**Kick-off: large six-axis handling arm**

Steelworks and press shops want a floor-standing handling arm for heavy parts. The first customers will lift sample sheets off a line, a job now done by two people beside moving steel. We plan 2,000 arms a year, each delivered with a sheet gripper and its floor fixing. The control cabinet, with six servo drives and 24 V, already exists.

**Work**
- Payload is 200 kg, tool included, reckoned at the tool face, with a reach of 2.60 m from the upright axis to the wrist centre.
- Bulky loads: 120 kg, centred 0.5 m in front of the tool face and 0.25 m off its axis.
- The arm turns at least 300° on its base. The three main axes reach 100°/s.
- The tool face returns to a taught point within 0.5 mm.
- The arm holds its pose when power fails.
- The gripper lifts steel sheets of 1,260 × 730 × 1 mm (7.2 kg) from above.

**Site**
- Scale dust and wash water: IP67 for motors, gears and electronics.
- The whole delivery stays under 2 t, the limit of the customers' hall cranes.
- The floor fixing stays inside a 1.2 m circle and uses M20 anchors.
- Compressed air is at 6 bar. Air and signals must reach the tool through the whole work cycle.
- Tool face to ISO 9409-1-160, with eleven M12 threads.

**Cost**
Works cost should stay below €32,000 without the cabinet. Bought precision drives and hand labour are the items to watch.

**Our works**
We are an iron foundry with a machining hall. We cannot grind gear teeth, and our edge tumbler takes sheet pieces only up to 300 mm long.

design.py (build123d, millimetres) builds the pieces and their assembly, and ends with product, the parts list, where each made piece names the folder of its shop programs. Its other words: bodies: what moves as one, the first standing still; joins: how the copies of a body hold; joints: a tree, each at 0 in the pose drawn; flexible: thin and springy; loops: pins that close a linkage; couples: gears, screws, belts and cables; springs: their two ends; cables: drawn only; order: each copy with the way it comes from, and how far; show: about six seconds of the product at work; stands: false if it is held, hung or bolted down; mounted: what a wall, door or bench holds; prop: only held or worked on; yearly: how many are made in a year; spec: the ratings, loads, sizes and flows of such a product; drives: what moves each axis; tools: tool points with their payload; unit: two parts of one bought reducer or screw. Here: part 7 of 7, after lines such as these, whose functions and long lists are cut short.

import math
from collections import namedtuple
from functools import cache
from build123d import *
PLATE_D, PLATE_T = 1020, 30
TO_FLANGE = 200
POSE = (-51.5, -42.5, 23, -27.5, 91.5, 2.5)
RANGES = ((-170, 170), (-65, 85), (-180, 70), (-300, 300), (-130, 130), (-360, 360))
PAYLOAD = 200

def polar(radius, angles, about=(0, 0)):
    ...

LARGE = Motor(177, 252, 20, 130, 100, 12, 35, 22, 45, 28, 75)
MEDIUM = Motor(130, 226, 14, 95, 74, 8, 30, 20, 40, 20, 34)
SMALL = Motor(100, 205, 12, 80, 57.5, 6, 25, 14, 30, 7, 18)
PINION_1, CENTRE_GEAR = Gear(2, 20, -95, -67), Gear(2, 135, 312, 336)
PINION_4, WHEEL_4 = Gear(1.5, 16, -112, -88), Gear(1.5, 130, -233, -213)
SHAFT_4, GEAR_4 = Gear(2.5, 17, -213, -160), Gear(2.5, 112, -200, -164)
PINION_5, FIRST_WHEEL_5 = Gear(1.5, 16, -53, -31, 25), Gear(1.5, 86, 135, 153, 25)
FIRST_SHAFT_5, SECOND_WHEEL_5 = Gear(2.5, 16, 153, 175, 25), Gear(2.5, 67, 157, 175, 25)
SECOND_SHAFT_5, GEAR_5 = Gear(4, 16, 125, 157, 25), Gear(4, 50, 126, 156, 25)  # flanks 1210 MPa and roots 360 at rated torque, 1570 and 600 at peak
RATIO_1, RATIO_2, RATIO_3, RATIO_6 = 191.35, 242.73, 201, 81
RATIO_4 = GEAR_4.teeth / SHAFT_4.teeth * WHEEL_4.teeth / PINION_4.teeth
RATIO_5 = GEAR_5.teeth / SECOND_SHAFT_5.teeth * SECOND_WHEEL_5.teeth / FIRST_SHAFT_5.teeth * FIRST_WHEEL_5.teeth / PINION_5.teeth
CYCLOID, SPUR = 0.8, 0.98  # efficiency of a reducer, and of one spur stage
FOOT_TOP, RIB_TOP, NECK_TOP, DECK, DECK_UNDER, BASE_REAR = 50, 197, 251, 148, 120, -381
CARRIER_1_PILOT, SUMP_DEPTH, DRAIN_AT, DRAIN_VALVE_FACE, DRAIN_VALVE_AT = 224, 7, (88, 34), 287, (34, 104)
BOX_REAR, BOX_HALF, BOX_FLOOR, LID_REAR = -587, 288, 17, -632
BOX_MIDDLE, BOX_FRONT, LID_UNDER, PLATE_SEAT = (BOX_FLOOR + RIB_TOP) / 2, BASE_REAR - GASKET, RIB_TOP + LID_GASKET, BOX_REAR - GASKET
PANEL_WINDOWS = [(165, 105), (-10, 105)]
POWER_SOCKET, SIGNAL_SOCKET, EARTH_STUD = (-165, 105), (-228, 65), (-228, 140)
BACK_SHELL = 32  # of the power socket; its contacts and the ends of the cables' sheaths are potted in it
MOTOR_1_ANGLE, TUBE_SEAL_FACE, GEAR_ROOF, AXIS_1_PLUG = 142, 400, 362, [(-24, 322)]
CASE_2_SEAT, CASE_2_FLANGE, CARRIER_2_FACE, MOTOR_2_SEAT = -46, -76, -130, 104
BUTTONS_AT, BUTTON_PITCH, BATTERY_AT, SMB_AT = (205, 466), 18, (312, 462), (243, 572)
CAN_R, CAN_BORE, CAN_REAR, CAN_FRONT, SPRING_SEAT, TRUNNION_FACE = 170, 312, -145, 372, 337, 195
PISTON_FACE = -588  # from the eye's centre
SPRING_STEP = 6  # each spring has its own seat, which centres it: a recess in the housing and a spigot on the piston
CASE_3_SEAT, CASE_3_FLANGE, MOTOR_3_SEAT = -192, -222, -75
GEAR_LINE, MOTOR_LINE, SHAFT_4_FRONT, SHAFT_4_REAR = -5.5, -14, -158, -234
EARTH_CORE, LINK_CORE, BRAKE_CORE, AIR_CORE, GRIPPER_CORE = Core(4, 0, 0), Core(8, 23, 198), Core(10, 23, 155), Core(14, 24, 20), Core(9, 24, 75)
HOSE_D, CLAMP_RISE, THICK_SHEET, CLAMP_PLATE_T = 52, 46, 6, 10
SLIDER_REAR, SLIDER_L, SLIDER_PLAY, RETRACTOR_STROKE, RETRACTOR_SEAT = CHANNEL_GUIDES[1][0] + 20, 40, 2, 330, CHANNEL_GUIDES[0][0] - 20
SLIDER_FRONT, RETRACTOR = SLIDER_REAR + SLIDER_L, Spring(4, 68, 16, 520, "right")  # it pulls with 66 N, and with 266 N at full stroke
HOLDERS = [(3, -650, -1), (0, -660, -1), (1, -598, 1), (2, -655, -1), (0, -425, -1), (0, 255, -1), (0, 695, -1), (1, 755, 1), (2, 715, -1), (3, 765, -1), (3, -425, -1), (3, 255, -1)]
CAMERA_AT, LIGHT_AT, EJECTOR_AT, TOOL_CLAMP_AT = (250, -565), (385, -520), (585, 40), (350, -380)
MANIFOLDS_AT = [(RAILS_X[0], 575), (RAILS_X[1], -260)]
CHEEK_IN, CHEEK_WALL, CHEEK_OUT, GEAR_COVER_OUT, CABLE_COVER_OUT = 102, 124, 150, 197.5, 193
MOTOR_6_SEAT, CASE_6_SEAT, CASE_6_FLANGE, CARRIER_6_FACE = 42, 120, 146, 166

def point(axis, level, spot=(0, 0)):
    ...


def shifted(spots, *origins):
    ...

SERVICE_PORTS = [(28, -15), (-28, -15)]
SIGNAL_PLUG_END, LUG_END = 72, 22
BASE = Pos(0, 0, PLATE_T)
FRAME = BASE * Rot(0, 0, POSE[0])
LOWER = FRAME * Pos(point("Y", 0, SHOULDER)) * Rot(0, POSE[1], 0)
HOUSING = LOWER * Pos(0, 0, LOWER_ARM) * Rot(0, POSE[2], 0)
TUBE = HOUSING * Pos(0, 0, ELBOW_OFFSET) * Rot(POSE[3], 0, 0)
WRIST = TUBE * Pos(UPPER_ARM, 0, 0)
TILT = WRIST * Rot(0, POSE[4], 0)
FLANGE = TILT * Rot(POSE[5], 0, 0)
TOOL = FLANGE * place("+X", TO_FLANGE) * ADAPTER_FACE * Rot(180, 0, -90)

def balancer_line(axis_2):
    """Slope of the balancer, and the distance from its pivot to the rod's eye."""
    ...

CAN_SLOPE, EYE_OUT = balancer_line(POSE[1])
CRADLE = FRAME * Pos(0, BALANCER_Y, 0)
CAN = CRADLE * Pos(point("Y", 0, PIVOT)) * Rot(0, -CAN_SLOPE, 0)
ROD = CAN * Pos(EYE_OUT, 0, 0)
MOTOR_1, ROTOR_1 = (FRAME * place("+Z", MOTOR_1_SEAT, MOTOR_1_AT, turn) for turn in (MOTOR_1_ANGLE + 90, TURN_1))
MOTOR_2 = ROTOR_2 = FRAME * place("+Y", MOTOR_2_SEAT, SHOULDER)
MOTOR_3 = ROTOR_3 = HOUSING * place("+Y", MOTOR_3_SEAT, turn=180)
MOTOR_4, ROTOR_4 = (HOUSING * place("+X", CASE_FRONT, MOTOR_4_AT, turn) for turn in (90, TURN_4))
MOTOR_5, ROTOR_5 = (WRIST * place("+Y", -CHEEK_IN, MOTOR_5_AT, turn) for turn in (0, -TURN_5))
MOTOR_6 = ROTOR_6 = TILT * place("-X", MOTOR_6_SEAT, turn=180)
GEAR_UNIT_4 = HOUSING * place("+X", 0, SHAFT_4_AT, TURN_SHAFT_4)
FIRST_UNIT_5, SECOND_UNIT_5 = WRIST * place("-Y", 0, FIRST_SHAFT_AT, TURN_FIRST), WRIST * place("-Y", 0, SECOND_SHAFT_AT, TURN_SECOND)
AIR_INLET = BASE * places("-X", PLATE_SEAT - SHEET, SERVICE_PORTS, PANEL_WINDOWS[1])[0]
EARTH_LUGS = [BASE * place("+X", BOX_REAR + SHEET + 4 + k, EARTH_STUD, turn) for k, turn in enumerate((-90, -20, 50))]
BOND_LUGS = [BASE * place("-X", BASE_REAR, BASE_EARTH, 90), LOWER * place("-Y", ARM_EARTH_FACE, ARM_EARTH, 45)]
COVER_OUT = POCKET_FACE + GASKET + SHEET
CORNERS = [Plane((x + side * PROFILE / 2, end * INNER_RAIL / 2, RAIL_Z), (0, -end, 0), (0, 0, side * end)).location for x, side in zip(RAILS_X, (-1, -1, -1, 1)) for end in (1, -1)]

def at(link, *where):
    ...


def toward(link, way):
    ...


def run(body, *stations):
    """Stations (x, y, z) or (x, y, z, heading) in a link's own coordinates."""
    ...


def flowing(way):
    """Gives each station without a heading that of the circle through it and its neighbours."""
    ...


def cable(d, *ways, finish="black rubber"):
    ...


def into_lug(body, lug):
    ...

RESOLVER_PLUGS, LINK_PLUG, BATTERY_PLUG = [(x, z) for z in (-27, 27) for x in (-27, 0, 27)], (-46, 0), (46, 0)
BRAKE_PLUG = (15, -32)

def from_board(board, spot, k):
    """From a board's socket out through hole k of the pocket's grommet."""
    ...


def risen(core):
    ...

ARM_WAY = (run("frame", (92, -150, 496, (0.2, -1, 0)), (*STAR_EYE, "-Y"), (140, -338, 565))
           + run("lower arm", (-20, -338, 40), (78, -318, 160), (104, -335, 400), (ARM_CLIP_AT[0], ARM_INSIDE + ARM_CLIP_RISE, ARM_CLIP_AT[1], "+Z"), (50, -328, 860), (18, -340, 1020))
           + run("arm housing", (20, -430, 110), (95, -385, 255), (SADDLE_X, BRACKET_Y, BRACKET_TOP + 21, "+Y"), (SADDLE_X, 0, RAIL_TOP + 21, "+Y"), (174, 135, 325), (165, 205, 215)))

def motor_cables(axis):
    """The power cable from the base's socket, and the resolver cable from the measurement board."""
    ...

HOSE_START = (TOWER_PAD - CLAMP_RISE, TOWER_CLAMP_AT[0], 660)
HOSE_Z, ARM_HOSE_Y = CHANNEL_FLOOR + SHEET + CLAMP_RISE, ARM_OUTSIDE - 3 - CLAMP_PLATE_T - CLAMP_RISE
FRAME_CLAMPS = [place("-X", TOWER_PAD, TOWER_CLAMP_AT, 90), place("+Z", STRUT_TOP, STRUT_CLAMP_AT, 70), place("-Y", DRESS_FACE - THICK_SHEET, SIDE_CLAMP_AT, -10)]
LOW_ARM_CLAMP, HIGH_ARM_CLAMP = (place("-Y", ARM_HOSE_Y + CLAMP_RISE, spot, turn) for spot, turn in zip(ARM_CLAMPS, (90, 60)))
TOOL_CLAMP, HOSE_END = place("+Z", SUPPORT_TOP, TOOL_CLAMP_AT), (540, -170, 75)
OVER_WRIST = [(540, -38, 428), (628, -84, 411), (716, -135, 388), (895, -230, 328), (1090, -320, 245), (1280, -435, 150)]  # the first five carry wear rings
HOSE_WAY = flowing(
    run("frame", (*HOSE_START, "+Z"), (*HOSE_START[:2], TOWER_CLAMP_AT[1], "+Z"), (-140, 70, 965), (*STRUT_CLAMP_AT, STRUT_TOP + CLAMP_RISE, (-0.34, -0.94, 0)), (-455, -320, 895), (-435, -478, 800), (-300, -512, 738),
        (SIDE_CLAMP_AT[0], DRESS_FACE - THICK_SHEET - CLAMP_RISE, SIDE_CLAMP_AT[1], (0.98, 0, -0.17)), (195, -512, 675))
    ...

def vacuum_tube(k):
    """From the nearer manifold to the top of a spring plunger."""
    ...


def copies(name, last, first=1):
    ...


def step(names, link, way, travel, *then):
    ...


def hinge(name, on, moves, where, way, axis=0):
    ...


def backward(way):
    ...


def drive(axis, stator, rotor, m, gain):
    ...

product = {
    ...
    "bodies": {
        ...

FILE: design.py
        "rotor 5": ["Medium motor rotor-2", "Pinion 5-1", "Medium motor cross pin-2"],
    },
    "joins": [
        ["Guide pin-1", "Floor plate-1", "press"], ["Diamond guide pin-1", "Floor plate-1", "press"], ["Diamond pin-1", "Base-1", "press"], ["Tunnel grommet-1", "Base-1", "press"],
        *[[name, "Box side-1", "press"] for name in copies("Clinch nut", 2)], *[[name, "Box side-2", "press"] for name in copies("Clinch nut", 4, 3)],
        *[[name, "Box panel-1", "press"] for name in copies("Clinch nut", 6, 5)], ["Clinch nut-7", "Box panel-1", "press"],
        *[[name, "Box panel-1", "press"] for name in copies("Blind nut", 12)], ["Centre gear bearing inner ring-1", "Reducer 1 centre gear-1", "press"],
        ["Tube seal-1", "Frame-1", "press"], ["Gripping O-ring-1", "Protection ring-1", "press"], ["Gripping O-ring-1", "Protection tube-1", "press"],
        ["Large motor cross pin-1", "Pinion 1-1", "press"], ["Star grommet-1", "Star clamp-1", "snap"], ["Entry grommet-1", "Frame-1", "press"],
        ["Diamond pin-2", "Lower arm-1", "press"], ["Diamond pin-3", "Lower arm-1", "press"], ["Large motor cross pin-2", "Reducer 2 input gear-1", "press"],
        *[[name, "Board cover-1", "press"] for name in copies("Standoff", 6) + copies("Long standoff", 4)], *[[name, "Board cover-1", "press"] for name in copies("Blind nut", 16, 13)],
        *[[name, "Brake release board-1", "solder"] for name in copies("Push button", 6)], ["Button membrane-1", "Board cover-1", "glue"],
        ["Dowel pin-1", "Frame-1", "press"], ["Diamond pin-4", "Frame-1", "press"], ["Guide bush-1", "Rod guide-1", "press"], ["Rod wiper-1", "Rod guide-1", "press"], ["Seal holder-1", "Rod eye-1", "press"],
        ["Eye seal-1", "Seal holder-1", "press"], ["Seal holder-2", "Rod eye-1", "press"], ["Eye seal-2", "Seal holder-2", "press"], ["Breather-1", "Balancer cap-1", "snap"],
        ["Eye shaft-1", "Lower arm-1", "press"], ["Eye bearing inner ring-1", "Eye shaft-1", "press"], ["Pivot seal-1", "Cradle-1", "press"],
        ["Pivot bearing inner ring-1", "Pivot pin-1", "press"], ["Circlip-1", "Cradle-1", "snap"], ["Pivot cap-1", "Cradle-1", "press"],
        ["Pivot seal-2", "Cradle-1", "press"], ["Pivot bearing inner ring-2", "Pivot pin-2", "press"], ["Circlip-2", "Cradle-1", "snap"],
        ["Pivot cap-2", "Cradle-1", "press"], ["Nose seal-1", "Arm housing-1", "press"], ["Front tube bearing inner ring-1", "Arm tube-1", "press"],
        ["Diamond pin-5", "Arm tube-1", "press"], ["Dowel pin-2", "Arm tube-1", "press"], ["Rear tube bearing inner ring-1", "Arm tube-1", "press"],
        ["Gear shaft bearing inner ring-1", "Axis 4 intermediate shaft-1", "press"], ["Axis 4 intermediate wheel-1", "Axis 4 intermediate shaft-1", "press"],
        ["Gear shaft bearing inner ring-2", "Axis 4 intermediate shaft-1", "press"], ["Dowel pin-3", "Arm housing-1", "press"], ["Diamond pin-6", "Arm housing-1", "press"],
        ["Rear seal-1", "Gear case cover-1", "press"], ["Large motor cross pin-3", "Reducer 3 input gear-1", "press"],
        ["Medium motor cross pin-1", "Pinion 4-1", "press"], ["Tilt seal-1", "Wrist housing-1", "press"],
        ["Tilt seal-2", "Wrist housing-1", "press"], ["Small motor cross pin-1", "Reducer 6 input gear-1", "press"],
        ["Diamond pin-7", "Tilt housing-1", "press"], ["Gear shaft bearing inner ring-3", "Axis 5 first shaft-1", "press"],
        ["Gear shaft bearing inner ring-4", "Axis 5 second shaft-1", "press"], ["Axis 5 gear cap-1", "Axis 5 gear-1", "press"],
        ["Axis 5 first wheel-1", "Axis 5 first shaft-1", "press"], ["Axis 5 second wheel-1", "Axis 5 second shaft-1", "press"],
        ["Gear shaft bearing inner ring-5", "Axis 5 first shaft-1", "press"], ["Gear shaft bearing inner ring-6", "Axis 5 second shaft-1", "press"],
        ["Medium motor cross pin-2", "Pinion 5-1", "press"], ["Dowel pin-4", "Wrist housing-1", "press"], ["Diamond pin-8", "Wrist housing-1", "press"],
        ["Diamond pin-9", "Reducer 6 carrier-1", "press"], *[[name, "Harness bracket-1", "press"] for name in copies("Clinch nut", 9, 8)],
        *[[name, "Channel post-1", "press"] for name in copies("Clinch nut", 11, 10)], *[[name, "Channel post-2", "press"] for name in copies("Clinch nut", 13, 12)],
        *[[side, other, "weld"] for side in copies("Box side", 2) for other in ("Box floor-1", "Box panel-1")], ["Box side-1", "Box side-2", "weld"], ["Box floor-1", "Box panel-1", "weld"],
        ["Trunnion grommet-1", "Cable trunnion-1", "press"], ["Neck grommet-1", "Wrist housing-1", "press"], ["Tool box end-1", "Tool box-1", "weld"],
        ["Pinion 1-1", "Large motor rotor-1", "press"], ["Reducer 2 input gear-1", "Large motor rotor-2", "press"], ["Reducer 3 input gear-1", "Large motor rotor-3", "press"],
        ["Pinion 4-1", "Medium motor rotor-1", "press"], ["Pinion 5-1", "Medium motor rotor-2", "press"], ["Reducer 6 input gear-1", "Small motor rotor-1", "press"],
        ["Pinion bearing inner ring-1", "Pinion 1-1", "press"], ["Pinion needle bearing-1", "Gear case cover-1", "press"], ["Pinion needle bearing-2", "Wrist gear cover-1", "press"],
        ["Eccentric sleeve-1", "Arm housing-1", "press"], ["Eccentric sleeve-2", "Gear case cover-1", "press"],
        *[[name, "Wrist housing-1", "press"] for name in copies("Eccentric sleeve", 4, 3)], *[[name, "Wrist gear cover-1", "press"] for name in copies("Eccentric sleeve", 6, 5)],
        ["Dowel pin-5", "Tool adapter-1", "press"], ["Diamond pin-10", "Tool adapter-1", "press"],
        ["Tool dowel-1", "Tool adapter-1", "press"], ["Suction cup-1", "Spring plunger-2", "snap"], ["Suction cup-2", "Spring plunger-3", "snap"],
        ["Suction cup-3", "Spring plunger-4", "snap"], ["Suction cup-4", "Spring plunger-5", "snap"], ["Suction cup-5", "Spring plunger-6", "snap"],
        ["Suction cup-6", "Spring plunger-7", "snap"], ["Suction cup-7", "Spring plunger-8", "snap"], ["Suction cup-8", "Spring plunger-9", "snap"],
        ["Suction cup-9", "Spring plunger-10", "snap"], ["Suction cup-10", "Spring plunger-11", "snap"], ["Suction cup-11", "Spring plunger-12", "snap"]],
    "order": [
        # Dowels and diamond pins are pressed in on the bench, while an anvil still reaches the back of their piece.
        {"put": ["Floor plate-1"]},
        step(["Guide pin-1", "Diamond guide pin-1"], BASE, "+Z", 30),
        {"group": "base", "steps": [
            {"put": ["Base-1"]},
            step(["Diamond pin-1"], BASE, "+Z", 14),
            {"group": "reducer 1", "steps": [
                {"put": ["Reducer 1 case-1", "Reducer 1 carrier-1", "Reducer 1 centre gear-1"]},
                step(["Reducer 1 O-ring-1"], BASE, "+Z", 100),
                step(["Deck O-ring-1"], BASE, "-Z", 10)]},
            step(["@reducer 1"], BASE, "+Z", 130),
            step(copies("Carrier 1 screw", 12), BASE, "-Z", 62),
            {"group": "protection tube", "steps": [
                {"put": ["Protection tube-1"]},
                step(["Tube O-ring-1"], BASE, "+Z", 290)]},
            step(["@protection tube"], BASE, "-Z", 420),
            step(copies("Tube screw", 4), BASE, "-Z", 18),
            step(["Drain nipple-1"], BASE, "-Z", 20),
            step(["Drain valve-1"], BASE, "+X", 110)]},
        step(["@base"], BASE, "+Z", 60),
        step(["Tunnel grommet-1"], BASE, "-X", 50),
        step(["Zero plate-1"], BASE, "+Z", 20),
        step(copies("Zero plate screw", 2), BASE, "+Z", 14),
        step(["Calibration pin-1"], BASE, "+Z", 14),
        step(copies("Foot washer", 8), BASE, "+Z", 100),
        step(copies("Foot bolt", 8), BASE, "+Z", 100),
        step(["Earth lug-4"], BASE, "-X", 10),
        step(["Bonding screw-1"], BASE, "-X", 12),
        step(["Box gasket-1"], BASE, "-X", 20),
        {"group": "connector box", "steps": [
            {"put": ["Box floor-1"]},
            {"group": "left box side", "steps": [
                {"put": ["Box side-1"]},
                step(copies("Clinch nut", 2), BASE, "+X", 4)]},
            step(["@left box side"], BASE, "+Z", 30),
            {"group": "right box side", "steps": [
                {"put": ["Box side-2"]},
                step(copies("Clinch nut", 4, 3), BASE, "+X", 4)]},
            step(["@right box side"], BASE, "-Y", 300),
            {"group": "box panel", "steps": [
                {"put": ["Box panel-1"]},
                step(copies("Clinch nut", 6, 5), BASE, "-Z", 4),
                step(["Clinch nut-7"], BASE, "+X", 4),
                step(copies("Blind nut", 12), BASE, "+X", 4)]},
            step(["@box panel"], BASE, "-X", 50),
            step(copies("Box screw", 12, 9), BASE, "-X", 14)]},
        step(["@connector box"], BASE, "-X", 50),
        step(copies("Box screw", 8), BASE, "-X", 14),
        step(copies("Window gasket", 2), BASE, "-X", 60),
        step(["Blanking plate-1"], BASE, "-X", 60),
        {"group": "service plate", "steps": [
            {"put": ["Service plate-1"]},
            step(["Air inlet-1"], BASE, "-X", 30),
            step(["Signal socket-1"], BASE, "-X", 30),
            step(copies("Socket nut", 2), BASE, "+X", 20)]},
        step(["@service plate"], BASE, "-X", 60),
        step(["Signal socket-2"], BASE, "-X", 30),
        step(["Socket nut-3"], BASE, "+X", 20),
        step(["Power socket-1"], BASE, "-X", 50),
        step(copies("Plate screw", 4), BASE, "-X", 14),
        step(copies("Plate screw", 12, 5), BASE, "-X", 14),

        step(["Earth screw-1"], BASE, "-X", 18),
        *[step([name], BASE, "+X", 15) for name in copies("Earth lug", 3)],
        step(["Earth nut-1"], BASE, "+X", 15),
        step(["Signal plug-1"], BASE, "-X", 30),
        step(["Power plug-1"], BASE, "-X", 30),
        step(["Box lid gasket-1"], BASE, "+Z", 80),
        step(["Box lid-1"], BASE, "+Z", 80),
        step(copies("Box screw", 16, 13), BASE, "+Z", 14),
        step(["Centre gear bearing inner ring-1", "Centre gear bearing outer ring-1"], FRAME, "+Z", 60),
        {"group": "frame", "steps": [
            {"put": ["Frame-1"]},
            step(["Dowel pin-1", "Diamond pin-4"], CRADLE, "+Z", 14),
            step(["Stop pin-1"], FRAME, "-Z", 85),
            step(["Stop pin screw-1"], FRAME, "+X", 42)]},
        step(["@frame"], FRAME, "+Z", 220),
        step(copies("Case 1 screw", 16), FRAME, "+Z", 112),
        step(["Tube seal-1"], FRAME, "+Z", 40),
        {"group": "protection ring", "steps": [
            {"put": ["Protection ring-1"]},
            step(["Gripping O-ring-1"], BASE, "-Z", 15)]},
        step(["@protection ring"], FRAME, "+Z", 30),
        {"group": "motor 1", "steps": [
            {"put": ["Large motor stator-1", "Large motor rotor-1", *copies("Large motor bearing", 2), "Large motor brake-1", "Large motor resolver-1", "Large motor lid-1"]},
            {"group": "pinion 1", "steps": [
                {"put": ["Pinion 1-1"]},
                step(["Pinion bearing inner ring-1", "Pinion bearing outer ring-1"], MOTOR_1, "+Z", 90),
                step(["Large motor cross pin-1"], ROTOR_1, "+Y", 40)]},
            # Each pinion and input gear is pressed in against the split plate in the groove of its motor's shaft.
            step(["@pinion 1"], MOTOR_1, "-Z", 50),
            step(["Large motor plug-1"], MOTOR_1, "-X", 10),
            step(copies("Motor plug screw", 2, 1), MOTOR_1, "-X", 10),
            step(["Large motor O-ring-1"], MOTOR_1, "-Z", 120)]},
        step(["@motor 1"], MOTOR_1, "+Z", 120),
        step(copies("Large motor screw", 4), MOTOR_1, "+Z", 37),
        step(["Oil plug-1"], FRAME, "+Y", 15),
        step(copies("Oil plug", 5, 2), FRAME, "+Y", 15),
        step(["Oil plug-6"], FRAME, "+Z", 15),
        step(["Calibration pin-2"], FRAME, "+Z", 14),
        step(["Cable guide-1"], FRAME, "+Z", 60),
        step(copies("Cable guide screw", 2), FRAME, "+Z", 18),
        step(["Star clamp-1"], FRAME, "+Z", 30),
        step(copies("Short screw", 2), FRAME, "+Z", 12),
        step(["Star grommet-1"], FRAME, "+Y", 20),
        step(["Entry grommet-1"], FRAME, "+Y", 110),
        {"group": "reducer 2", "steps": [
            {"put": ["Reducer 2 case-1", "Reducer 2 carrier-1"]},
            step(["Reducer 2 O-ring-1"], FRAME, "+Y", 80)]},
        step(["@reducer 2"], FRAME, "-Y", 200),
        step(copies("Case 2 screw", 32), FRAME, "-Y", 52),
        {"group": "lower arm", "steps": [
            {"put": ["Lower arm-1"]},
            step(["Diamond pin-2"], LOWER, "+Y", 14),
            step(["Diamond pin-3"], LOWER, "+Y", 14),
            step(copies("Damper", 2), LOWER, "+Y", 50),
            step(copies("Damper sleeve", 2), LOWER, "+Y", 50),
            step(copies("Damper screw", 2), LOWER, "+Y", 22),
            step(copies("Damper", 4, 3), LOWER, "+Y", 50),
            step(copies("Damper sleeve", 4, 3), LOWER, "+Y", 50),
            step(copies("Damper screw", 4, 3), LOWER, "+Y", 22),
            step(["Bumper-1"], LOWER, "+X", 30),
            step(["Bumper sleeve-1"], LOWER, "+X", 20),
            step(["Bumper screw-1"], LOWER, "+X", 18),
            step(["Harness clip-1"], LOWER, (-66, 40, 95), 122, "+Y", 220),
            step(["Harness clip screw-1"], LOWER, "-Y", 32)]},
        step(["@lower arm"], LOWER, "-Y", 120),
        step(copies("Carrier 2 screw", 22), LOWER, "-Y", 57),
        step(["Earth lug-5"], LOWER, "-Y", 10),
        step(["Bonding screw-2"], LOWER, "-Y", 12),
        {"group": "motor 2", "steps": [
            {"put": ["Large motor stator-2", "Large motor rotor-2", *copies("Large motor bearing", 4, 3), "Large motor brake-2", "Large motor resolver-2", "Large motor lid-2"]},
            {"group": "input gear 2", "steps": [
                {"put": ["Reducer 2 input gear-1"]},
                step(["Large motor cross pin-2"], ROTOR_2, "+Y", 40)]},
            step(["@input gear 2"], MOTOR_2, "-Z", 50),
            step(["Large motor plug-2"], MOTOR_2, "-X", 10),
            step(copies("Motor plug screw", 4, 3), MOTOR_2, "-X", 10),
            step(["Large motor O-ring-2"], MOTOR_2, "-Z", 120)]},
        step(["@motor 2"], MOTOR_2, "+Z", 120),
        step(copies("Large motor screw", 8, 5), MOTOR_2, "+Z", 37),
        step(["Board cover gasket-1"], FRAME, "+Y", 30),
        {"group": "board cover", "steps": [
            {"put": ["Board cover-1"]},
            step(copies("Standoff", 6) + copies("Long standoff", 4), FRAME, "+Y", 20),
            step(["Spare gland-1"], FRAME, "+Y", 20),
            step(["Gland nut-1"], FRAME, "-Y", 20),
            step(copies("Blind nut", 16, 13), FRAME, "-Y", 4),
            {"group": "brake release unit", "steps": [
                {"put": ["Brake release board-1"]},
                step(copies("Push button", 6), FRAME, "+Y", 15)]},
            step(["@brake release unit"], FRAME, "-Y", 30),
            step(["Measurement board-1"], FRAME, "-Y", 20),
            step(copies("Board screw", 10), FRAME, "-Y", 8),
            step(["Button membrane-1"], FRAME, "+Y", 20),
            step(["Button guard-1"], FRAME, "+Y", 20),
            {"group": "battery", "steps": [
                {"put": ["Battery lid-1"]},
                step(["Battery gasket-1"], FRAME, "-Y", 20),
                step(["Battery pack-1"], FRAME, "-Y", 20),
                step(copies("Plate screw", 14, 13), FRAME, "+Y", 14)]},
            step(["@battery"], FRAME, "+Y", 40),
            step(copies("Plate screw", 18, 15), FRAME, "+Y", 14)]},
        step(["@board cover"], FRAME, "+Y", 40),
        step(copies("Box screw", 23, 17), FRAME, "+Y", 14),
        step(["Cradle-1"], FRAME, "+Z", 320),
        step(copies("Cradle screw", 4), CRADLE, "+Z", 75, "-X", 600),
        {"group": "balancer", "steps": [
            {"put": ["Balancer housing-1"]},
            step(["Rod guide-1"], CAN, "+X", 60),
            step(copies("Guide screw", 4), CAN, "+X", 27),
            step(["Guide bush-1"], CAN, "+X", 60),
            step(["Rod wiper-1"], CAN, "+X", 20),
            step(["Outer spring-1"], CAN, "-X", 500),
            step(["Second spring-1"], CAN, "-X", 500),
            step(["Third spring-1"], CAN, "-X", 500),
            step(["Inner spring-1"], CAN, "-X", 500),
            {"group": "piston", "steps": [
                {"put": ["Piston rod-1"]},
                {"group": "piston and guide", "steps": [
                    {"put": ["Piston-1"]},
                    step(["Spring guide-1"], CAN, "+X", 20),
                    step(copies("Spring guide screw", 3), CAN, "-X", 62)]},
                step(["@piston and guide"], CAN, "-X", 260),
                step(["Piston nut-1"], CAN, "-X", 40)]},
            step(["@piston"], CAN, "-X", 680),
            # A press holds the piston against the springs until the eye is on, and again through the lid while the balancer is hung
            {"group": "rod eye", "steps": [
                {"put": ["Rod eye-1"]},
                step(["Eye bearing inner ring-1", "Eye bearing outer ring-1"], ROD, "+Y", 50),
                step(["Seal holder-1"], ROD, "+Y", 20),
                step(["Eye spacer-1"], ROD, "+Y", 20),
                step(["Eye seal-1"], ROD, "+Y", 20),
                step(["Seal holder-2"], ROD, "-Y", 20),
                step(["Eye spacer-2"], ROD, "-Y", 20),
                step(["Eye seal-2"], ROD, "-Y", 20)]},
            step(["@rod eye"], CAN, "+X", 40),
            step(["Balancer lid-1"], CAN, "-X", 30),
            step(copies("Balancer lid screw", 12), CAN, "-X", 42),
            step(["Balancer cap-1"], CAN, "-X", 20),
            step(copies("Bracket screw", 4), CAN, "-X", 18),
            step(["Breather-1"], CAN, "-X", 20)]},
        step(["@balancer"], CAN, "-X", 600),
        step(["Eye shaft-1"], LOWER, "-Y", 130),
        step(["Eye cover-1"], LOWER, "-Y", 70),
        step(["Pad screw-1"], LOWER, "-Y", 22),
        step(copies("Eye cover screw", 2), LOWER, "-Y", 18),
        step(["Pivot seal-1"], CAN, "+Y", 70),
        {"group": "left pivot", "steps": [
            {"put": ["Pivot pin-1"]},
            step(["Pivot bearing inner ring-1", "Pivot bearing outer ring-1"], CAN, "+Y", 55)]},
        step(["@left pivot"], CAN, "+Y", 85),
        step(["Pivot washer-1"], CAN, "+Y", 35),
        step(["Pivot screw-1"], CAN, "+Y", 105),
        step(["Circlip-1"], CAN, "+Y", 35),
        step(["Pivot cap-1"], CAN, "+Y", 20),
        step(["Pivot seal-2"], CAN, "-Y", 70),
        {"group": "right pivot", "steps": [
            {"put": ["Pivot pin-2"]},
            step(["Pivot bearing inner ring-2", "Pivot bearing outer ring-2"], CAN, "-Y", 55)]},
        step(["@right pivot"], CAN, "-Y", 85),
        step(["Pivot washer-2"], CAN, "-Y", 35),
        step(["Pivot screw-2"], CAN, "-Y", 105),
        step(["Circlip-2"], CAN, "-Y", 35),
        step(["Pivot cap-2"], CAN, "-Y", 20),
        {"group": "upper arm", "steps": [
            {"put": ["Arm housing-1"]},
            step(["Dowel pin-3", "Diamond pin-6"], HOUSING, "-X", 14),
            step(["Eccentric sleeve-1"], HOUSING, "-X", 80),
            {"group": "arm tube", "steps": [
                {"put": ["Arm tube-1"]},
                step(["Diamond pin-5"], TUBE, "-X", 14),
                step(["Dowel pin-2"], TUBE, "+X", 14),
                step(["Nose seal-1"], TUBE, "-X", 430),
                step(["Front tube bearing inner ring-1", "Front tube bearing outer ring-1"], TUBE, "-X", 410)]},
            step(["@arm tube"], TUBE, "+X", 450),
            step(["Rear tube bearing inner ring-1", "Rear tube bearing outer ring-1"], TUBE, "-X", 100),
            step(["Tube shim-1"], TUBE, "-X", 70),
            step(["Axis 4 gear O-ring-1"], TUBE, "-X", 50),
            # Each gear shaft gets its wheel and both cones on the bench. A cone then cannot pass the next gear, so the two go in together, in mesh.
            {"group": "gears 4", "steps": [
                {"put": ["Axis 4 gear-1"]},
                {"group": "gear unit 4", "steps": [
                    {"put": ["Axis 4 intermediate shaft-1"]},
                    step(["Key-1"], GEAR_UNIT_4, "+X", 10),
                    step(["Axis 4 intermediate wheel-1"], GEAR_UNIT_4, "-Z", 50),
                    step(["Gear shaft bearing inner ring-1", "Gear shaft bearing outer ring-1"], GEAR_UNIT_4, "+Z", 25),
                    step(["Gear shaft bearing inner ring-2", "Gear shaft bearing outer ring-2"], GEAR_UNIT_4, "-Z", 25)]},
                step(["@gear unit 4"], HOUSING, point("X", 0, *polar(1, [GEAR_LINE])), 100)]},
            step(["@gears 4"], TUBE, "-X", 80),
            step(copies("Axis 4 gear screw", 15), TUBE, "-X", 42),
            step(["Gear shaft shim-1"], GEAR_UNIT_4, "-Z", 10),
            step(["Gear case gasket-1"], HOUSING, "-X", 90),
            {"group": "gear case cover", "steps": [
                {"put": ["Gear case cover-1"]},
                step(["Eccentric sleeve-2"], HOUSING, "+X", 50),
                step(["Pinion needle bearing-1"], HOUSING, "+X", 20)]},
            step(["@gear case cover"], HOUSING, "-X", 90),
            step(copies("Gear case screw", 14), HOUSING, "-X", 42),
            step(["Rear seal-1"], HOUSING, "-X", 20),
            step(["Cable ring-1"], HOUSING, "-X", 20),
            step(copies("Ring washer", 3), HOUSING, "-X", 10),
            step(copies("Clamp screw", 3), HOUSING, "-X", 14),
            step(copies("Oil plug", 8, 7), HOUSING, "-X", 15),
            step(["Oil plug-9"], HOUSING, "+Y", 15),
            {"group": "reducer 3", "steps": [
                {"put": ["Reducer 3 case-1", "Reducer 3 carrier-1"]},
                step(["Reducer 3 O-ring-1"], HOUSING, "+Y", 90)]},
            step(["@reducer 3"], HOUSING, "-Y", 120),
            step(copies("Case 3 screw", 24), HOUSING, "-Y", 52),
            {"group": "motor 3", "steps": [
                {"put": ["Large motor stator-3", "Large motor rotor-3", *copies("Large motor bearing", 6, 5), "Large motor brake-3", "Large motor resolver-3", "Large motor lid-3"]},
                {"group": "input gear 3", "steps": [
                    {"put": ["Reducer 3 input gear-1"]},
                    step(["Large motor cross pin-3"], ROTOR_3, "+Y", 40)]},
                step(["@input gear 3"], MOTOR_3, "-Z", 50),
                step(["Large motor plug-3"], MOTOR_3, "-X", 10),
                step(copies("Motor plug screw", 6, 5), MOTOR_3, "-X", 10),
                step(["Large motor O-ring-3"], MOTOR_3, "-Z", 120)]},
            step(["@motor 3"], MOTOR_3, "+Z", 120),
            step(copies("Large motor screw", 12, 9), MOTOR_3, "+Z", 37),
            {"group": "motor 4", "steps": [
                {"put": ["Medium motor stator-1", "Medium motor rotor-1", *copies("Medium motor bearing", 2), "Medium motor brake-1", "Medium motor resolver-1", "Medium motor lid-1"]},
                {"group": "pinion 4", "steps": [
                    {"put": ["Pinion 4-1"]},
                    step(["Medium motor cross pin-1"], ROTOR_4, "+Y", 40)]},
                step(["@pinion 4"], MOTOR_4, "-Z", 50),
                step(["Medium motor plug-1"], MOTOR_4, "-X", 10),
                step(copies("Motor plug screw", 8, 7), MOTOR_4, "-X", 10),
                step(["Medium motor O-ring-1"], MOTOR_4, "-Z", 135)]},
            step(["@motor 4"], MOTOR_4, "+Z", 135),
            step(copies("Medium motor screw", 4), MOTOR_4, "+Z", 27)]},
        step(["@upper arm"], HOUSING, "+Y", 120),
        step(copies("Carrier 3 screw", 21), LOWER, "-Y", 47),
        {"group": "wrist", "steps": [
            {"put": ["Wrist housing-1"]},
            step(["Dowel pin-4", "Diamond pin-8"], WRIST, "-Y", 14),
            step(copies("Eccentric sleeve", 4, 3), WRIST, "-Y", 50),
            step(["Tilt seal-1"], WRIST, "+Y", 55),
            step(["Tilt seal-2"], WRIST, "-Y", 55),
            {"group": "tilt housing", "steps": [
                {"put": ["Tilt housing-1"]},
                step(["Oil plug-10"], TILT, "+Z", 15),
                {"group": "reducer 6", "steps": [
                    {"put": ["Reducer 6 carrier-1", "Reducer 6 case-1"]},
                    step(["Diamond pin-9"], FLANGE, "+X", 14),
                    step(["Reducer 6 O-ring-1"], TILT, "-X", 40)]},
                step(["@reducer 6"], TILT, "+X", 50),
                step(copies("Case 6 screw", 18), TILT, "+X", 42),
                {"group": "motor 6", "steps": [
                    {"put": ["Small motor stator-1", "Small motor rotor-1", *copies("Small motor bearing", 2), "Small motor brake-1", "Small motor resolver-1", "Small motor lid-1"]},
                    {"group": "input gear 6", "steps": [
                        {"put": ["Reducer 6 input gear-1"]},
                        step(["Small motor cross pin-1"], ROTOR_6, "+Y", 40)]},
                    step(["@input gear 6"], MOTOR_6, "-Z", 50),
                    step(["Small motor plug-1"], MOTOR_6, "-X", 10),
                    step(copies("Motor plug screw", 10, 9), MOTOR_6, "-X", 10),
                    step(["Small motor O-ring-1"], MOTOR_6, "-Z", 120)]},
                step(["@motor 6"], MOTOR_6, "+Z", 70),
                step(copies("Small motor screw", 4), MOTOR_6, "+Z", 22)]},
            step(["@tilt housing"], WRIST, "+X", 260),
            step(["Diamond pin-7"], TILT, "-Y", 14),  # it would not pass the fork, so ram and anvil reach it through the empty bearing seats
            *[one for k, way in ((1, "+Y"), (2, "-Y")) for one in (
                step([f"Tilt spacer-{k}"], WRIST, way, 55),
                step([f"Spacer O-ring-{k}"], WRIST, way, 50),
                step([f"Tilt bearing inner ring-{k}", f"Tilt bearing outer ring-{k}"], WRIST, way, 50),
                step([f"Presser flange-{k}"], WRIST, way, 40),
                step(copies("Presser screw", 12 * k, 12 * k - 11), WRIST, way, 14))],
            step(["Tilt shim-1"], TILT, "+Y", 40),
            step(["Cable trunnion-1"], TILT, "+Y", 70),
            step(copies("Trunnion screw", 8), TILT, "+Y", 47),
            step(["Trunnion grommet-1"], TILT, "+Y", 50),
            step(["Neck grommet-1"], WRIST, "-X", 30),
            step(["Axis 5 gear-1"], TILT, "-Y", 70),
            step(copies("Axis 5 gear screw", 8), TILT, "-Y", 57),
            step(["Axis 5 gear cap-1"], TILT, "-Y", 20),
            {"group": "gears 5", "steps": [
                {"put": ["Axis 5 first shaft-1"]},
                step(["Key-2"], FIRST_UNIT_5, "+X", 10),
                step(["Axis 5 first wheel-1"], FIRST_UNIT_5, "-Z", 50),
                step(["Gear shaft bearing inner ring-3", "Gear shaft bearing outer ring-3"], FIRST_UNIT_5, "-Z", 25),
                step(["Gear shaft bearing inner ring-5", "Gear shaft bearing outer ring-5"], FIRST_UNIT_5, "+Z", 25),
                {"group": "second gear unit 5", "steps": [
                    {"put": ["Axis 5 second shaft-1"]},
                    step(["Wide key-1"], SECOND_UNIT_5, "+X", 10),
                    step(["Axis 5 second wheel-1"], SECOND_UNIT_5, "+Z", 50),
                    step(["Gear shaft bearing inner ring-4", "Gear shaft bearing outer ring-4"], SECOND_UNIT_5, "-Z", 25),
                    step(["Gear shaft bearing inner ring-6", "Gear shaft bearing outer ring-6"], SECOND_UNIT_5, "+Z", 25)]},
                step(["@second gear unit 5"], WRIST, "+X", 60)]},
            step(["@gears 5"], WRIST, "-Y", 90),
            step(["Gear shaft shim-2"], FIRST_UNIT_5, "+Z", 10),
            step(["Gear shaft shim-3"], SECOND_UNIT_5, "+Z", 10),
            {"group": "motor 5", "steps": [
                {"put": ["Medium motor stator-2", "Medium motor rotor-2", *copies("Medium motor bearing", 4, 3), "Medium motor brake-2", "Medium motor resolver-2", "Medium motor lid-2"]},
                {"group": "pinion 5", "steps": [
                    {"put": ["Pinion 5-1"]},
                    step(["Medium motor cross pin-2"], ROTOR_5, "+Y", 40)]},
                step(["@pinion 5"], MOTOR_5, "-Z", 50),
                step(["Medium motor plug-2"], MOTOR_5, "-X", 10),
                step(copies("Motor plug screw", 12, 11), MOTOR_5, "-X", 10),
                step(["Medium motor O-ring-2"], MOTOR_5, "-Z", 120)]},
            step(["@motor 5"], MOTOR_5, "+Z", 260),
            step(copies("Medium motor screw", 8, 5), MOTOR_5, "+Z", 260),
            step(["Wrist gear gasket-1"], WRIST, "-Y", 60),
            {"group": "wrist gear cover", "steps": [
                {"put": ["Wrist gear cover-1"]},
                step(copies("Eccentric sleeve", 6, 5), WRIST, "+Y", 50),
                step(["Pinion needle bearing-2"], WRIST, "+Y", 20)]},
            step(["@wrist gear cover"], WRIST, "-Y", 60),
            step(copies("Gear cover screw", 24), WRIST, "-Y", 32),
            step(copies("Oil plug", 12, 11), WRIST, "-Y", 15)]},
        step(["@wrist"], TUBE, "+X", 30),
        step(copies("Wrist screw", 6), TUBE, "-X", 42, "+Z", 400),
        step(copies("Wrist screw", 12, 7), TUBE, "-X", 42, "-Z", 200),
        step(["Wrist cable gasket-1"], WRIST, "+Y", 30),
        step(["Wrist cable cover-1"], WRIST, "+Y", 30),
        step(copies("Cable cover screw", 8), WRIST, "+Y", 27),
        step(["Hatch gasket-1"], TUBE, "+Y", 20),
        step(["Tube hatch-1"], TUBE, "+Y", 20),
        step(copies("Plate screw", 21, 19), TUBE, "+Y", 14),
        step(["Hatch gasket-2"], TUBE, "-Y", 20),
        step(["Tube hatch-2"], TUBE, "-Y", 20),
        step(copies("Plate screw", 24, 22), TUBE, "-Y", 14),
        step(["Tool flange-1"], FLANGE, "+X", 20),
        step(copies("Carrier 6 screw", 6), FLANGE, "+X", 32),
        {"group": "harness bracket", "steps": [
            {"put": ["Harness bracket-1"]},
            step(copies("Clinch nut", 9, 8), HOUSING, "-Z", 4)]},
        step(["@harness bracket"], HOUSING, "-Y", 30),
        step(copies("Bracket screw", 8, 5), HOUSING, "-Y", 18),
        step(["Arm harness liner-1"], HOUSING, "+Z", 30),
        step(["Harness clamp-1"], HOUSING, "+Z", 50),
        step(copies("Clamp screw", 5, 4), HOUSING, "+Z", 15),
        step(["Arm harness liner-2"], HOUSING, "+Z", 30),
        step(["Harness clamp-2"], HOUSING, "+Z", 50),
        step(copies("Clamp screw", 7, 6), HOUSING, "+Z", 15),
        step(["Wrist harness liner-1"], HOUSING, "-Z", 30),
        step(["Harness clamp-3"], HOUSING, "-Z", 50),
        step(copies("Clamp screw", 9, 8), HOUSING, "-Z", 15),
        step(["Dress bracket-1"], FRAME, "-Y", 60),
        step(copies("Pad screw", 5, 2), FRAME, "-Y", 22),
        step(["Hose holder-1"], FRAME * FRAME_CLAMPS[0], "+Z", 30),
        step(["Short holder screw-1"], FRAME * FRAME_CLAMPS[0], "+Z", 120),
        step(["Hose holder-2"], FRAME * FRAME_CLAMPS[1], "+Z", 30),
        step(["Holder screw-1"], FRAME * FRAME_CLAMPS[1], "+Z", 120),
        step(["Holder nut-1"], FRAME * FRAME_CLAMPS[1], "-Z", 20),
        step(["Hose holder-3"], FRAME * FRAME_CLAMPS[2], "+Z", 30),
        step(["Holder screw-2"], FRAME * FRAME_CLAMPS[2], "+Z", 120),
        step(["Holder nut-2"], FRAME * FRAME_CLAMPS[2], "-Z", 20),
        step(["Lower clamp plate-1"], LOWER, "-Y", 20),
        step(["Upper clamp plate-1"], LOWER, "-Y", 20),
        step(copies("Clamp plate screw", 4), LOWER, "-Y", 22),
        step(["Hose holder-4"], LOWER * LOW_ARM_CLAMP, "+Z", 30),
        step(["Short holder screw-2"], LOWER * LOW_ARM_CLAMP, "+Z", 120),
        step(["Ball joint holder-1"], LOWER * HIGH_ARM_CLAMP, "+Z", 30),
        step(["Short holder screw-3"], LOWER * HIGH_ARM_CLAMP, "+Z", 120),
        step(["Elbow plate-1"], HOUSING, "+Z", 60),
        {"group": "front channel post", "steps": [
            {"put": ["Channel post-1"]},
            step(copies("Clinch nut", 11, 10), HOUSING, "-Z", 4)]},
        step(["@front channel post"], HOUSING, "+Z", 60),
        {"group": "rear channel post", "steps": [
            {"put": ["Channel post-2"]},
            step(copies("Clinch nut", 13, 12), HOUSING, "-Z", 4)]},
        step(["@rear channel post"], HOUSING, "+Z", 60),
        step(copies("Rail screw", 4), HOUSING, "+Z", 27),
        {"group": "hose channel", "steps": [
            {"put": ["Hose channel-1"]},
            step(copies("Clinch nut", 16, 14), HOUSING, "-Y", 4),
            step(copies("Clinch nut", 19, 17), HOUSING, "+Y", 4),
            step(copies("Hose guide", 2), HOUSING, "+Z", 90),
            step(copies("Holder screw", 4, 3), HOUSING, "+Z", 120),
            step(copies("Holder nut", 4, 3), HOUSING, "-Z", 20)]},
        step(["@hose channel"], HOUSING, "+Z", 40),
        step(copies("Box screw", 27, 24), HOUSING, "+Z", 14),
        {"group": "retractor", "steps": [
            {"put": ["Hose slider-1"]},
            step(["Retractor spring-1"], HOUSING, "+X", 20)]},
        step(["@retractor"], HOUSING, "+Z", 100),
        step(["Channel cover-1"], HOUSING, "+Z", 50),
        step(copies("Box screw", 30, 28), HOUSING, "+Y", 14),
        step(copies("Box screw", 33, 31), HOUSING, "-Y", 14),
        step(["Hose protector-1"], HOUSING, "-Y", 60),
        {"group": "tool adapter", "steps": [
            {"put": ["Tool adapter-1"]},
            step(["Tool dowel-1"], FLANGE, "-X", 15),
            step(["Dowel pin-5", "Diamond pin-10"], TOOL, "-Z", 14)]},
        step(["@tool adapter"], FLANGE, "+X", 20),
        step(copies("Adapter washer", 11), FLANGE, "+X", 37),
        step(copies("Adapter screw", 11), FLANGE, "+X", 37),
        {"group": "gripper", "steps": [
            {"put": ["Tool plate-1"]},
            *[one for k, rail in enumerate(("Long rail-1", "Inner rail-1", "Inner rail-2", "Long rail-2")) for one in (
                {"group": f"rail {k + 1}", "steps": [
                    {"put": [rail]},
                    step([f"Slot nut-{2 * k + 1}"], TOOL, "+Y", 100),
                    step([f"Slot nut-{2 * k + 2}"], TOOL, "-Y", 100),
                    step(copies("Corner bracket", 2 * k + 2, 2 * k + 1), TOOL * CORNERS[2 * k], "+Y", 20),
                    step(copies("Frame screw", 2 * k + 2, 2 * k + 1), TOOL * CORNERS[2 * k], "+Y", 18)]},
                step([f"@rail {k + 1}"], TOOL, "-Z", 50))],
            step([*copies("Double slot nut", 22), *copies("Slot nut", 12, 9)], TOOL, "-Y", 1700),
            step(copies("Tool plate screw", 16), TOOL, "+Z", 27),
            {"group": "left end rail", "steps": [
                {"put": ["End rail-1"]},
                step(copies("Slot nut", 16, 13), TOOL, "+X", 450)]},
            step(["@left end rail"], TOOL, "+Y", 50),
            {"group": "right end rail", "steps": [
                {"put": ["End rail-2"]},
                step(copies("Slot nut", 20, 17), TOOL, "+X", 450)]},
            step(["@right end rail"], TOOL, "-Y", 50),
            step(copies("Frame screw", 12, 9), TOOL, "-Y", 400, "-Z", 150),
            step(copies("Frame screw", 16, 13), TOOL, "+Y", 400, "-Z", 150),
            step(copies("Cup holder", 12), TOOL, "-Z", 20),
            step(copies("Cup holder screw", 24), TOOL, "-Z", 25),
            step(copies("Spring plunger", 12), TOOL, "+Z", 150),
            step(copies("Plunger nut", 12), TOOL, "-Z", 90),
            step(copies("Suction cup", 11), TOOL, "-Z", 20),
            step(["Camera plate-1"], TOOL, "+Z", 20),
            step(copies("Frame screw", 20, 17), TOOL, "+Z", 18),
            step(["Camera-1", "Lens-1", "Bar light-1"], TOOL, "-Z", 160),
            step(copies("Frame screw", 24, 21), TOOL, "+Z", 18),
            {"group": "hose support", "steps": [
                {"put": ["Hose support-1"]},
                step(["Hose holder-5"], TOOL * TOOL_CLAMP, "+Z", 30),
                step(["Holder screw-5"], TOOL * TOOL_CLAMP, "+Z", 120),
                step(["Holder nut-5"], TOOL * TOOL_CLAMP, "-Z", 20)]},
            step(["@hose support"], TOOL, "+Z", 20),
            step(copies("Short screw", 4, 3), TOOL, "+Z", 12),
            step(copies("Vacuum manifold", 2), TOOL, "+Z", 20),
            step(copies("Frame screw", 28, 25), TOOL, "+Z", 18),
            step(["Ejector-1"], TOOL, "+Z", 20),
            step(copies("Frame screw", 30, 29), TOOL, "+Z", 18),
            step(["Signal module-1"], TOOL, "-Z", 20),
            step(copies("Frame screw", 32, 31), TOOL, "-Z", 18)]},
        step(["@gripper"], TOOL, "-Z", 150),
        step(copies("Adapter washer", 15, 12), TOOL, "-Z", 20),
        step(copies("Gripper screw", 4), TOOL, "-Z", 42),
        {"group": "tool box", "steps": [
            {"put": ["Tool box-1"]},
            step(["Tool box end-1"], TOOL, "-X", 20)]},
        step(["@tool box"], TOOL, "-Z", 100),
        step(copies("Clamp screw", 13, 10), TOOL, "-Z", 14),
        step(["Steel sheet-1"], TOOL, "-Z", 50),
    ],
    "joints": [
        hinge("axis 1", "base", "frame", BASE * Pos(0, 0, NECK_TOP), "+Z", 1),
        hinge("axis 2", "frame", "lower arm", LOWER * Pos(0, CASE_2_FLANGE, 0), "+Y", 2),
        hinge("axis 3", "lower arm", "arm housing", HOUSING * Pos(0, CASE_3_SEAT, 0), "+Y", 3),
        hinge("axis 4", "arm housing", "arm tube", TUBE, "+X", 4),
        hinge("axis 5", "arm tube", "tilt housing", WRIST, "+Y", 5),
        hinge("axis 6", "tilt housing", "tool", FLANGE * Pos(CASE_6_FLANGE, 0, 0), "+X", 6),
        {**hinge("balancer swing", "frame", "balancer", CAN, "-Y"), "range": [-7 - CAN_SLOPE, 31 - CAN_SLOPE]},
        {"name": "balancer stroke", "type": "slide", "on": "balancer", "moves": "balancer rod", "at": at(CAN, CAN_FRONT, 0, 0), "axis": toward(CAN, "+X"),
         "range": [balancer_line(0)[1] - EYE_OUT - 0.5, balancer_line(RANGES[1][1])[1] - EYE_OUT + 0.5]},
        {"name": "hose retractor", "type": "slide", "on": "arm housing", "moves": "hose slider", "at": at(HOUSING, SLIDER_FRONT, 0, HOSE_Z), "axis": toward(HOUSING, "+X"),
         "range": [0, RETRACTOR_STROKE]},
        hinge("centre gear", "frame", "centre gear", FRAME * Pos(0, 0, GEAR_ROOF), "+Z"),
        hinge("rotor 1", "frame", "rotor 1", MOTOR_1, "+Z"),
        hinge("rotor 2", "frame", "rotor 2", MOTOR_2, "+Z"),
        hinge("rotor 3", "arm housing", "rotor 3", MOTOR_3, "+Z"),
        hinge("gear unit 4", "arm housing", "gear unit 4", GEAR_UNIT_4 * Pos(0, 0, SHAFT_4.start), "+Z"),
        hinge("rotor 4", "arm housing", "rotor 4", MOTOR_4, "+Z"),
        hinge("second gear unit 5", "arm tube", "second gear unit 5", SECOND_UNIT_5 * Pos(0, 0, CHEEK_OUT), "-Z"),
        hinge("first gear unit 5", "arm tube", "first gear unit 5", FIRST_UNIT_5 * Pos(0, 0, CHEEK_OUT), "-Z"),
        hinge("rotor 5", "arm tube", "rotor 5", MOTOR_5, "+Z"),
        hinge("rotor 6", "tilt housing", "rotor 6", MOTOR_6, "-Z")],
    "loops": [{"between": ["balancer rod", "lower arm"], "at": ROD.position, "axis": toward(ROD, "+Y")}],
    "couples": [
        {"follows": "centre gear", "drive": "axis 1", "ratio": -RATIO_1 * PINION_1.teeth / CENTRE_GEAR.teeth, "between": ["Reducer 1 centre gear-1", "Reducer 1 carrier-1"], "unit": True},
        {"follows": "rotor 1", "drive": "centre gear", "ratio": -CENTRE_GEAR.teeth / PINION_1.teeth, "between": ["Pinion 1-1", "Reducer 1 centre gear-1"]},
        {"follows": "rotor 2", "drive": "axis 2", "ratio": RATIO_2, "between": ["Reducer 2 input gear-1", "Reducer 2 carrier-1"], "unit": True},
        {"follows": "rotor 3", "drive": "axis 3", "ratio": -RATIO_3, "between": ["Reducer 3 input gear-1", "Reducer 3 carrier-1"], "unit": True},
        {"follows": "gear unit 4", "drive": "axis 4", "ratio": -GEAR_4.teeth / SHAFT_4.teeth, "between": ["Axis 4 intermediate shaft-1", "Axis 4 gear-1"]},
        {"follows": "rotor 4", "drive": "gear unit 4", "ratio": -WHEEL_4.teeth / PINION_4.teeth, "between": ["Pinion 4-1", "Axis 4 intermediate wheel-1"]},
        {"follows": "second gear unit 5", "drive": "axis 5", "ratio": -GEAR_5.teeth / SECOND_SHAFT_5.teeth, "between": ["Axis 5 second shaft-1", "Axis 5 gear-1"]},
        {"follows": "first gear unit 5", "drive": "second gear unit 5", "ratio": -SECOND_WHEEL_5.teeth / FIRST_SHAFT_5.teeth, "between": ["Axis 5 first shaft-1", "Axis 5 second wheel-1"]},
        {"follows": "rotor 5", "drive": "first gear unit 5", "ratio": -FIRST_WHEEL_5.teeth / PINION_5.teeth, "between": ["Pinion 5-1", "Axis 5 first wheel-1"]},
        {"follows": "rotor 6", "drive": "axis 6", "ratio": RATIO_6, "between": ["Reducer 6 input gear-1", "Reducer 6 carrier-1"], "unit": True}],
    "springs": [*[{"copy": name, "from": ["balancer", at(CAN, SPRING_SEAT + k * SPRING_STEP, 0, 0)], "to": ["balancer rod", at(ROD, PISTON_FACE + k * SPRING_STEP, 0, 0)]}
                  for k, name in enumerate(("Outer spring-1", "Second spring-1", "Third spring-1", "Inner spring-1"))],
                {"copy": "Retractor spring-1", "from": ["arm housing", at(HOUSING, RETRACTOR_SEAT, 0, HOSE_Z)], "to": ["hose slider", at(HOUSING, SLIDER_FRONT, 0, HOSE_Z)]}],
    # With 200 kg, weight asks up to 12.3 kN m of axis 2. The balancer leaves the drive 5.2 kN m at most, near +35 degrees, of the 5.4 that it is rated for.
    "drives": [drive(1, "Large motor stator-1", "Large motor rotor-1", LARGE, RATIO_1 * CYCLOID), drive(2, "Large motor stator-2", "Large motor rotor-2", LARGE, RATIO_2 * CYCLOID),
               drive(3, "Large motor stator-3", "Large motor rotor-3", LARGE, RATIO_3 * CYCLOID), drive(4, "Medium motor stator-1", "Medium motor rotor-1", MEDIUM, RATIO_4 * SPUR ** 2),
               drive(5, "Medium motor stator-2", "Medium motor rotor-2", MEDIUM, RATIO_5 * SPUR ** 3), drive(6, "Small motor stator-1", "Small motor rotor-1", SMALL, RATIO_6 * CYCLOID)],
    "tools": [{"on": "Tool flange-1", "at": at(FLANGE, TO_FLANGE, 0, 0), "payload_kg": PAYLOAD}],
    # Rails, all fused in the control cabinet, whose two-channel stop circuit cuts the drives and the brake rail:
    #   motor power, 3 x 400 V from one drive an axis: 21 A rated and 55 A for a second in motors 1 to 3 (2.5 mm2, two contacts a phase), 12 A peak in 4 and 5, 9 A in 6;
    #     power socket to each motor's 11 mm cable, whose earth core earths the motor and the link that it is bolted to
    #   brakes, 24 V 6 A, switched: power socket to the brake release board (10 mm cable, out and back), then two cores of each motor's power cable; without it the brakes close
    #   brake release, 24 V, which the stop circuit leaves on, or a battery on the power socket: two more cores of that 10 mm cable, to the six buttons only
    #   temperature: the six PTCs in one loop, on two more cores of those cables, to the signal socket; the splices behind the sockets are left out
    #   measurement, 24 V 0.3 A and the serial link: signal socket to the measurement board (8 mm cable), which feeds and reads each resolver (7 mm cables)
    #   backup, 7.2 V: battery pack to the measurement board (4 mm cable)
    #   earth, 6 mm2: power socket to the earth screw, and from there to bare faces on the base and on the lower arm
    #   gripper, 24 V 4 A with field bus, and air at 6 bar: service plate, through the dress hose, to the signal module (camera, light, valves, vacuum switch) and the ejector
    # The harness inside the links takes every axis's whole range. The retractor pays out up to 330 mm of dress hose from the loop behind the elbow; as with
    # any hose outside a wrist, the controller's work zone keeps axes 4 and 6 from winding up more than that. The work cycle takes 270.
    "cables": [
        *[one for axis in range(1, 7) for one in motor_cables(axis)],
        cable(LINK_CORE.d, run("base", (BOX_REAR + 16, *SIGNAL_SOCKET, "+X"), (-510, -120, 65)), risen(LINK_CORE), run("frame", (45, 25, 472), (120, 40, 476, "+X")), backward(from_board(SMB_AT, LINK_PLUG, 7))),
        cable(BRAKE_CORE.d, run("base", (BOX_REAR + BACK_SHELL, POWER_SOCKET[0] - 11, POWER_SOCKET[1], "+X")), risen(BRAKE_CORE),
              run("frame", (55, 18, 455), (130, 40, 455, "+X")), backward(from_board(BUTTONS_AT, BRAKE_PLUG, 6))),
        cable(4, run("frame", (BATTERY_AT[0], COVER_OUT - 18, BATTERY_AT[1] + 30, "+Z"), (BATTERY_AT[0], 150, 540)), backward(from_board(SMB_AT, BATTERY_PLUG, 0)[:1])),
        *[cable(EARTH_CORE.d, *ways, finish="#b8c820 plastic") for ways in (
            (run("base", (BOX_REAR + BACK_SHELL, POWER_SOCKET[0] - 11, 84, "+X"), (BOX_REAR + BACK_SHELL + 20, -208, 88)), into_lug("base", EARTH_LUGS[0])[1:]),
            (backward(into_lug("base", EARTH_LUGS[1])), into_lug("base", BOND_LUGS[0])),
            (backward(into_lug("base", EARTH_LUGS[2])), risen(EARTH_CORE), flowing(ARM_WAY)[:4], into_lug("lower arm", BOND_LUGS[1])))],

        *[cable(core.d, run("base", (PLATE_SEAT + 13, *shifted([port], PANEL_WINDOWS[1])[0], "+X")), risen(core), run("frame", (HOSE_START[0] + shift, *HOSE_START[1:], "+Z")))
          for core, port, shift in zip((AIR_CORE, GRIPPER_CORE), SERVICE_PORTS, (-7, 9))],
        cable(14, run("base", (*DRAIN_AT, DECK_UNDER - 30, "-Z"), (140, DRAIN_AT[1], 42, "+X"), (DRAIN_VALVE_FACE - 36, *DRAIN_VALVE_AT, "+X"))),  # oil drain of axis 1
        cable(24, run("base", (BOX_REAR - 128, POWER_SOCKET[0], POWER_SOCKET[1] - 12, "-X"), (-800, -215, 45), (-790, -380, 12 - PLATE_T, "-Y")), finish="#55504c rubber"),
        cable(10, run("base", (BOX_REAR - SIGNAL_PLUG_END, *SIGNAL_SOCKET, "-X"), (-725, -265, 30), (-735, -380, 5 - PLATE_T, "-Y"))),
        cable(HOSE_D, HOSE_WAY, finish="black plastic"),
        *[cable(72, [(body, here + heading * end, heading) for end in (-14, 14)], finish="black plastic")
          for body, here, heading in HOSE_WAY[-2 - len(OVER_WRIST):-3]],
        cable(12, run("tool", (*HOSE_END, "+Y"), (EJECTOR_AT[0], EJECTOR_AT[1] - 56, 24, "+Y")), finish="#1668c8 plastic"),
        cable(9, run("tool", (HOSE_END[0] - 14, *HOSE_END[1:], "+Y"), (400, -40, 55), (170, 0, 45), (108, 0, -10, "-Z"), (50, 0, -55, "-X"), (-85, 0, -36, "-X"))),
        cable(5, run("tool", (-85, 14, -36, "+X"), (50, 12, -55, "+X"), (108, 12, -10, "+Z"), (170, 20, 40), (EJECTOR_AT[0] - 22, EJECTOR_AT[1], 30, "+X"))),
        *[cable(5, run("tool", (-85, y, -36, "+X"), (50, y, -55, "+X"), (108, y, -10, "+Z"), (150, -90 + y, 30), (x, -250, -5 + lift), (x, -340, -40, "-Y"), (x, end, -40, "-Y")))
          for y, lift, x, end in ((-9, 0, CAMERA_AT[0], CAMERA_AT[1] + 36), (-16, 12, LIGHT_AT[0], LIGHT_AT[1] + 125))],
        cable(12, run("tool", (EJECTOR_AT[0], EJECTOR_AT[1] + 56, 24, "+Y"), (622, 280, 22), (MANIFOLDS_AT[0][0], MANIFOLDS_AT[0][1] - 65, 0, "+Y")), finish="#1668c8 plastic"),
        cable(12, run("tool", (EJECTOR_AT[0] - 14, EJECTOR_AT[1] - 56, 12, "-Y"), (510, -110, 14), (MANIFOLDS_AT[1][0], MANIFOLDS_AT[1][1] + 65, 2, "-Y")), finish="#1668c8 plastic"),
        *[vacuum_tube(k) for k in range(1, len(HOLDERS))]],
    "show": [{"move": {**{f"axis {k + 1}": angle - POSE[k] for k, angle in enumerate(angles)}, "hose retractor": paid_out}, "seconds": 1.6}
             for angles, paid_out in (((5, -5, 15, -30, 82, 5), 10), ((40, 35, 10, -40, 52, 27), 0), ((122, 0, -15, 25, 60, -85), 110), (POSE, 0))],
    "stands": False,
    "mounted": ["Floor plate-1"],
    # 1250 kg of robot; floor plate (190), dress pack (20) and gripper with sheet (45) are estimated
    # The board pocket, the wrist, the motors and the gearboxes are closed by gaskets, seals and grommets; between them the harness is sheathed.
    # The connector box only keeps splashes off: its sockets are potted, so no live metal lies open in it.
    "spec": {"grams": 1505000, "ip": 67, "mates": [["Tool flange-1", "PCD 160"]],
             "flows": [{"of": "air", "bar": 6, "bore": 12, "in": at(AIR_INLET, 0, 0, 22), "out": at(AIR_INLET, 0, 0, -14)}]},
}
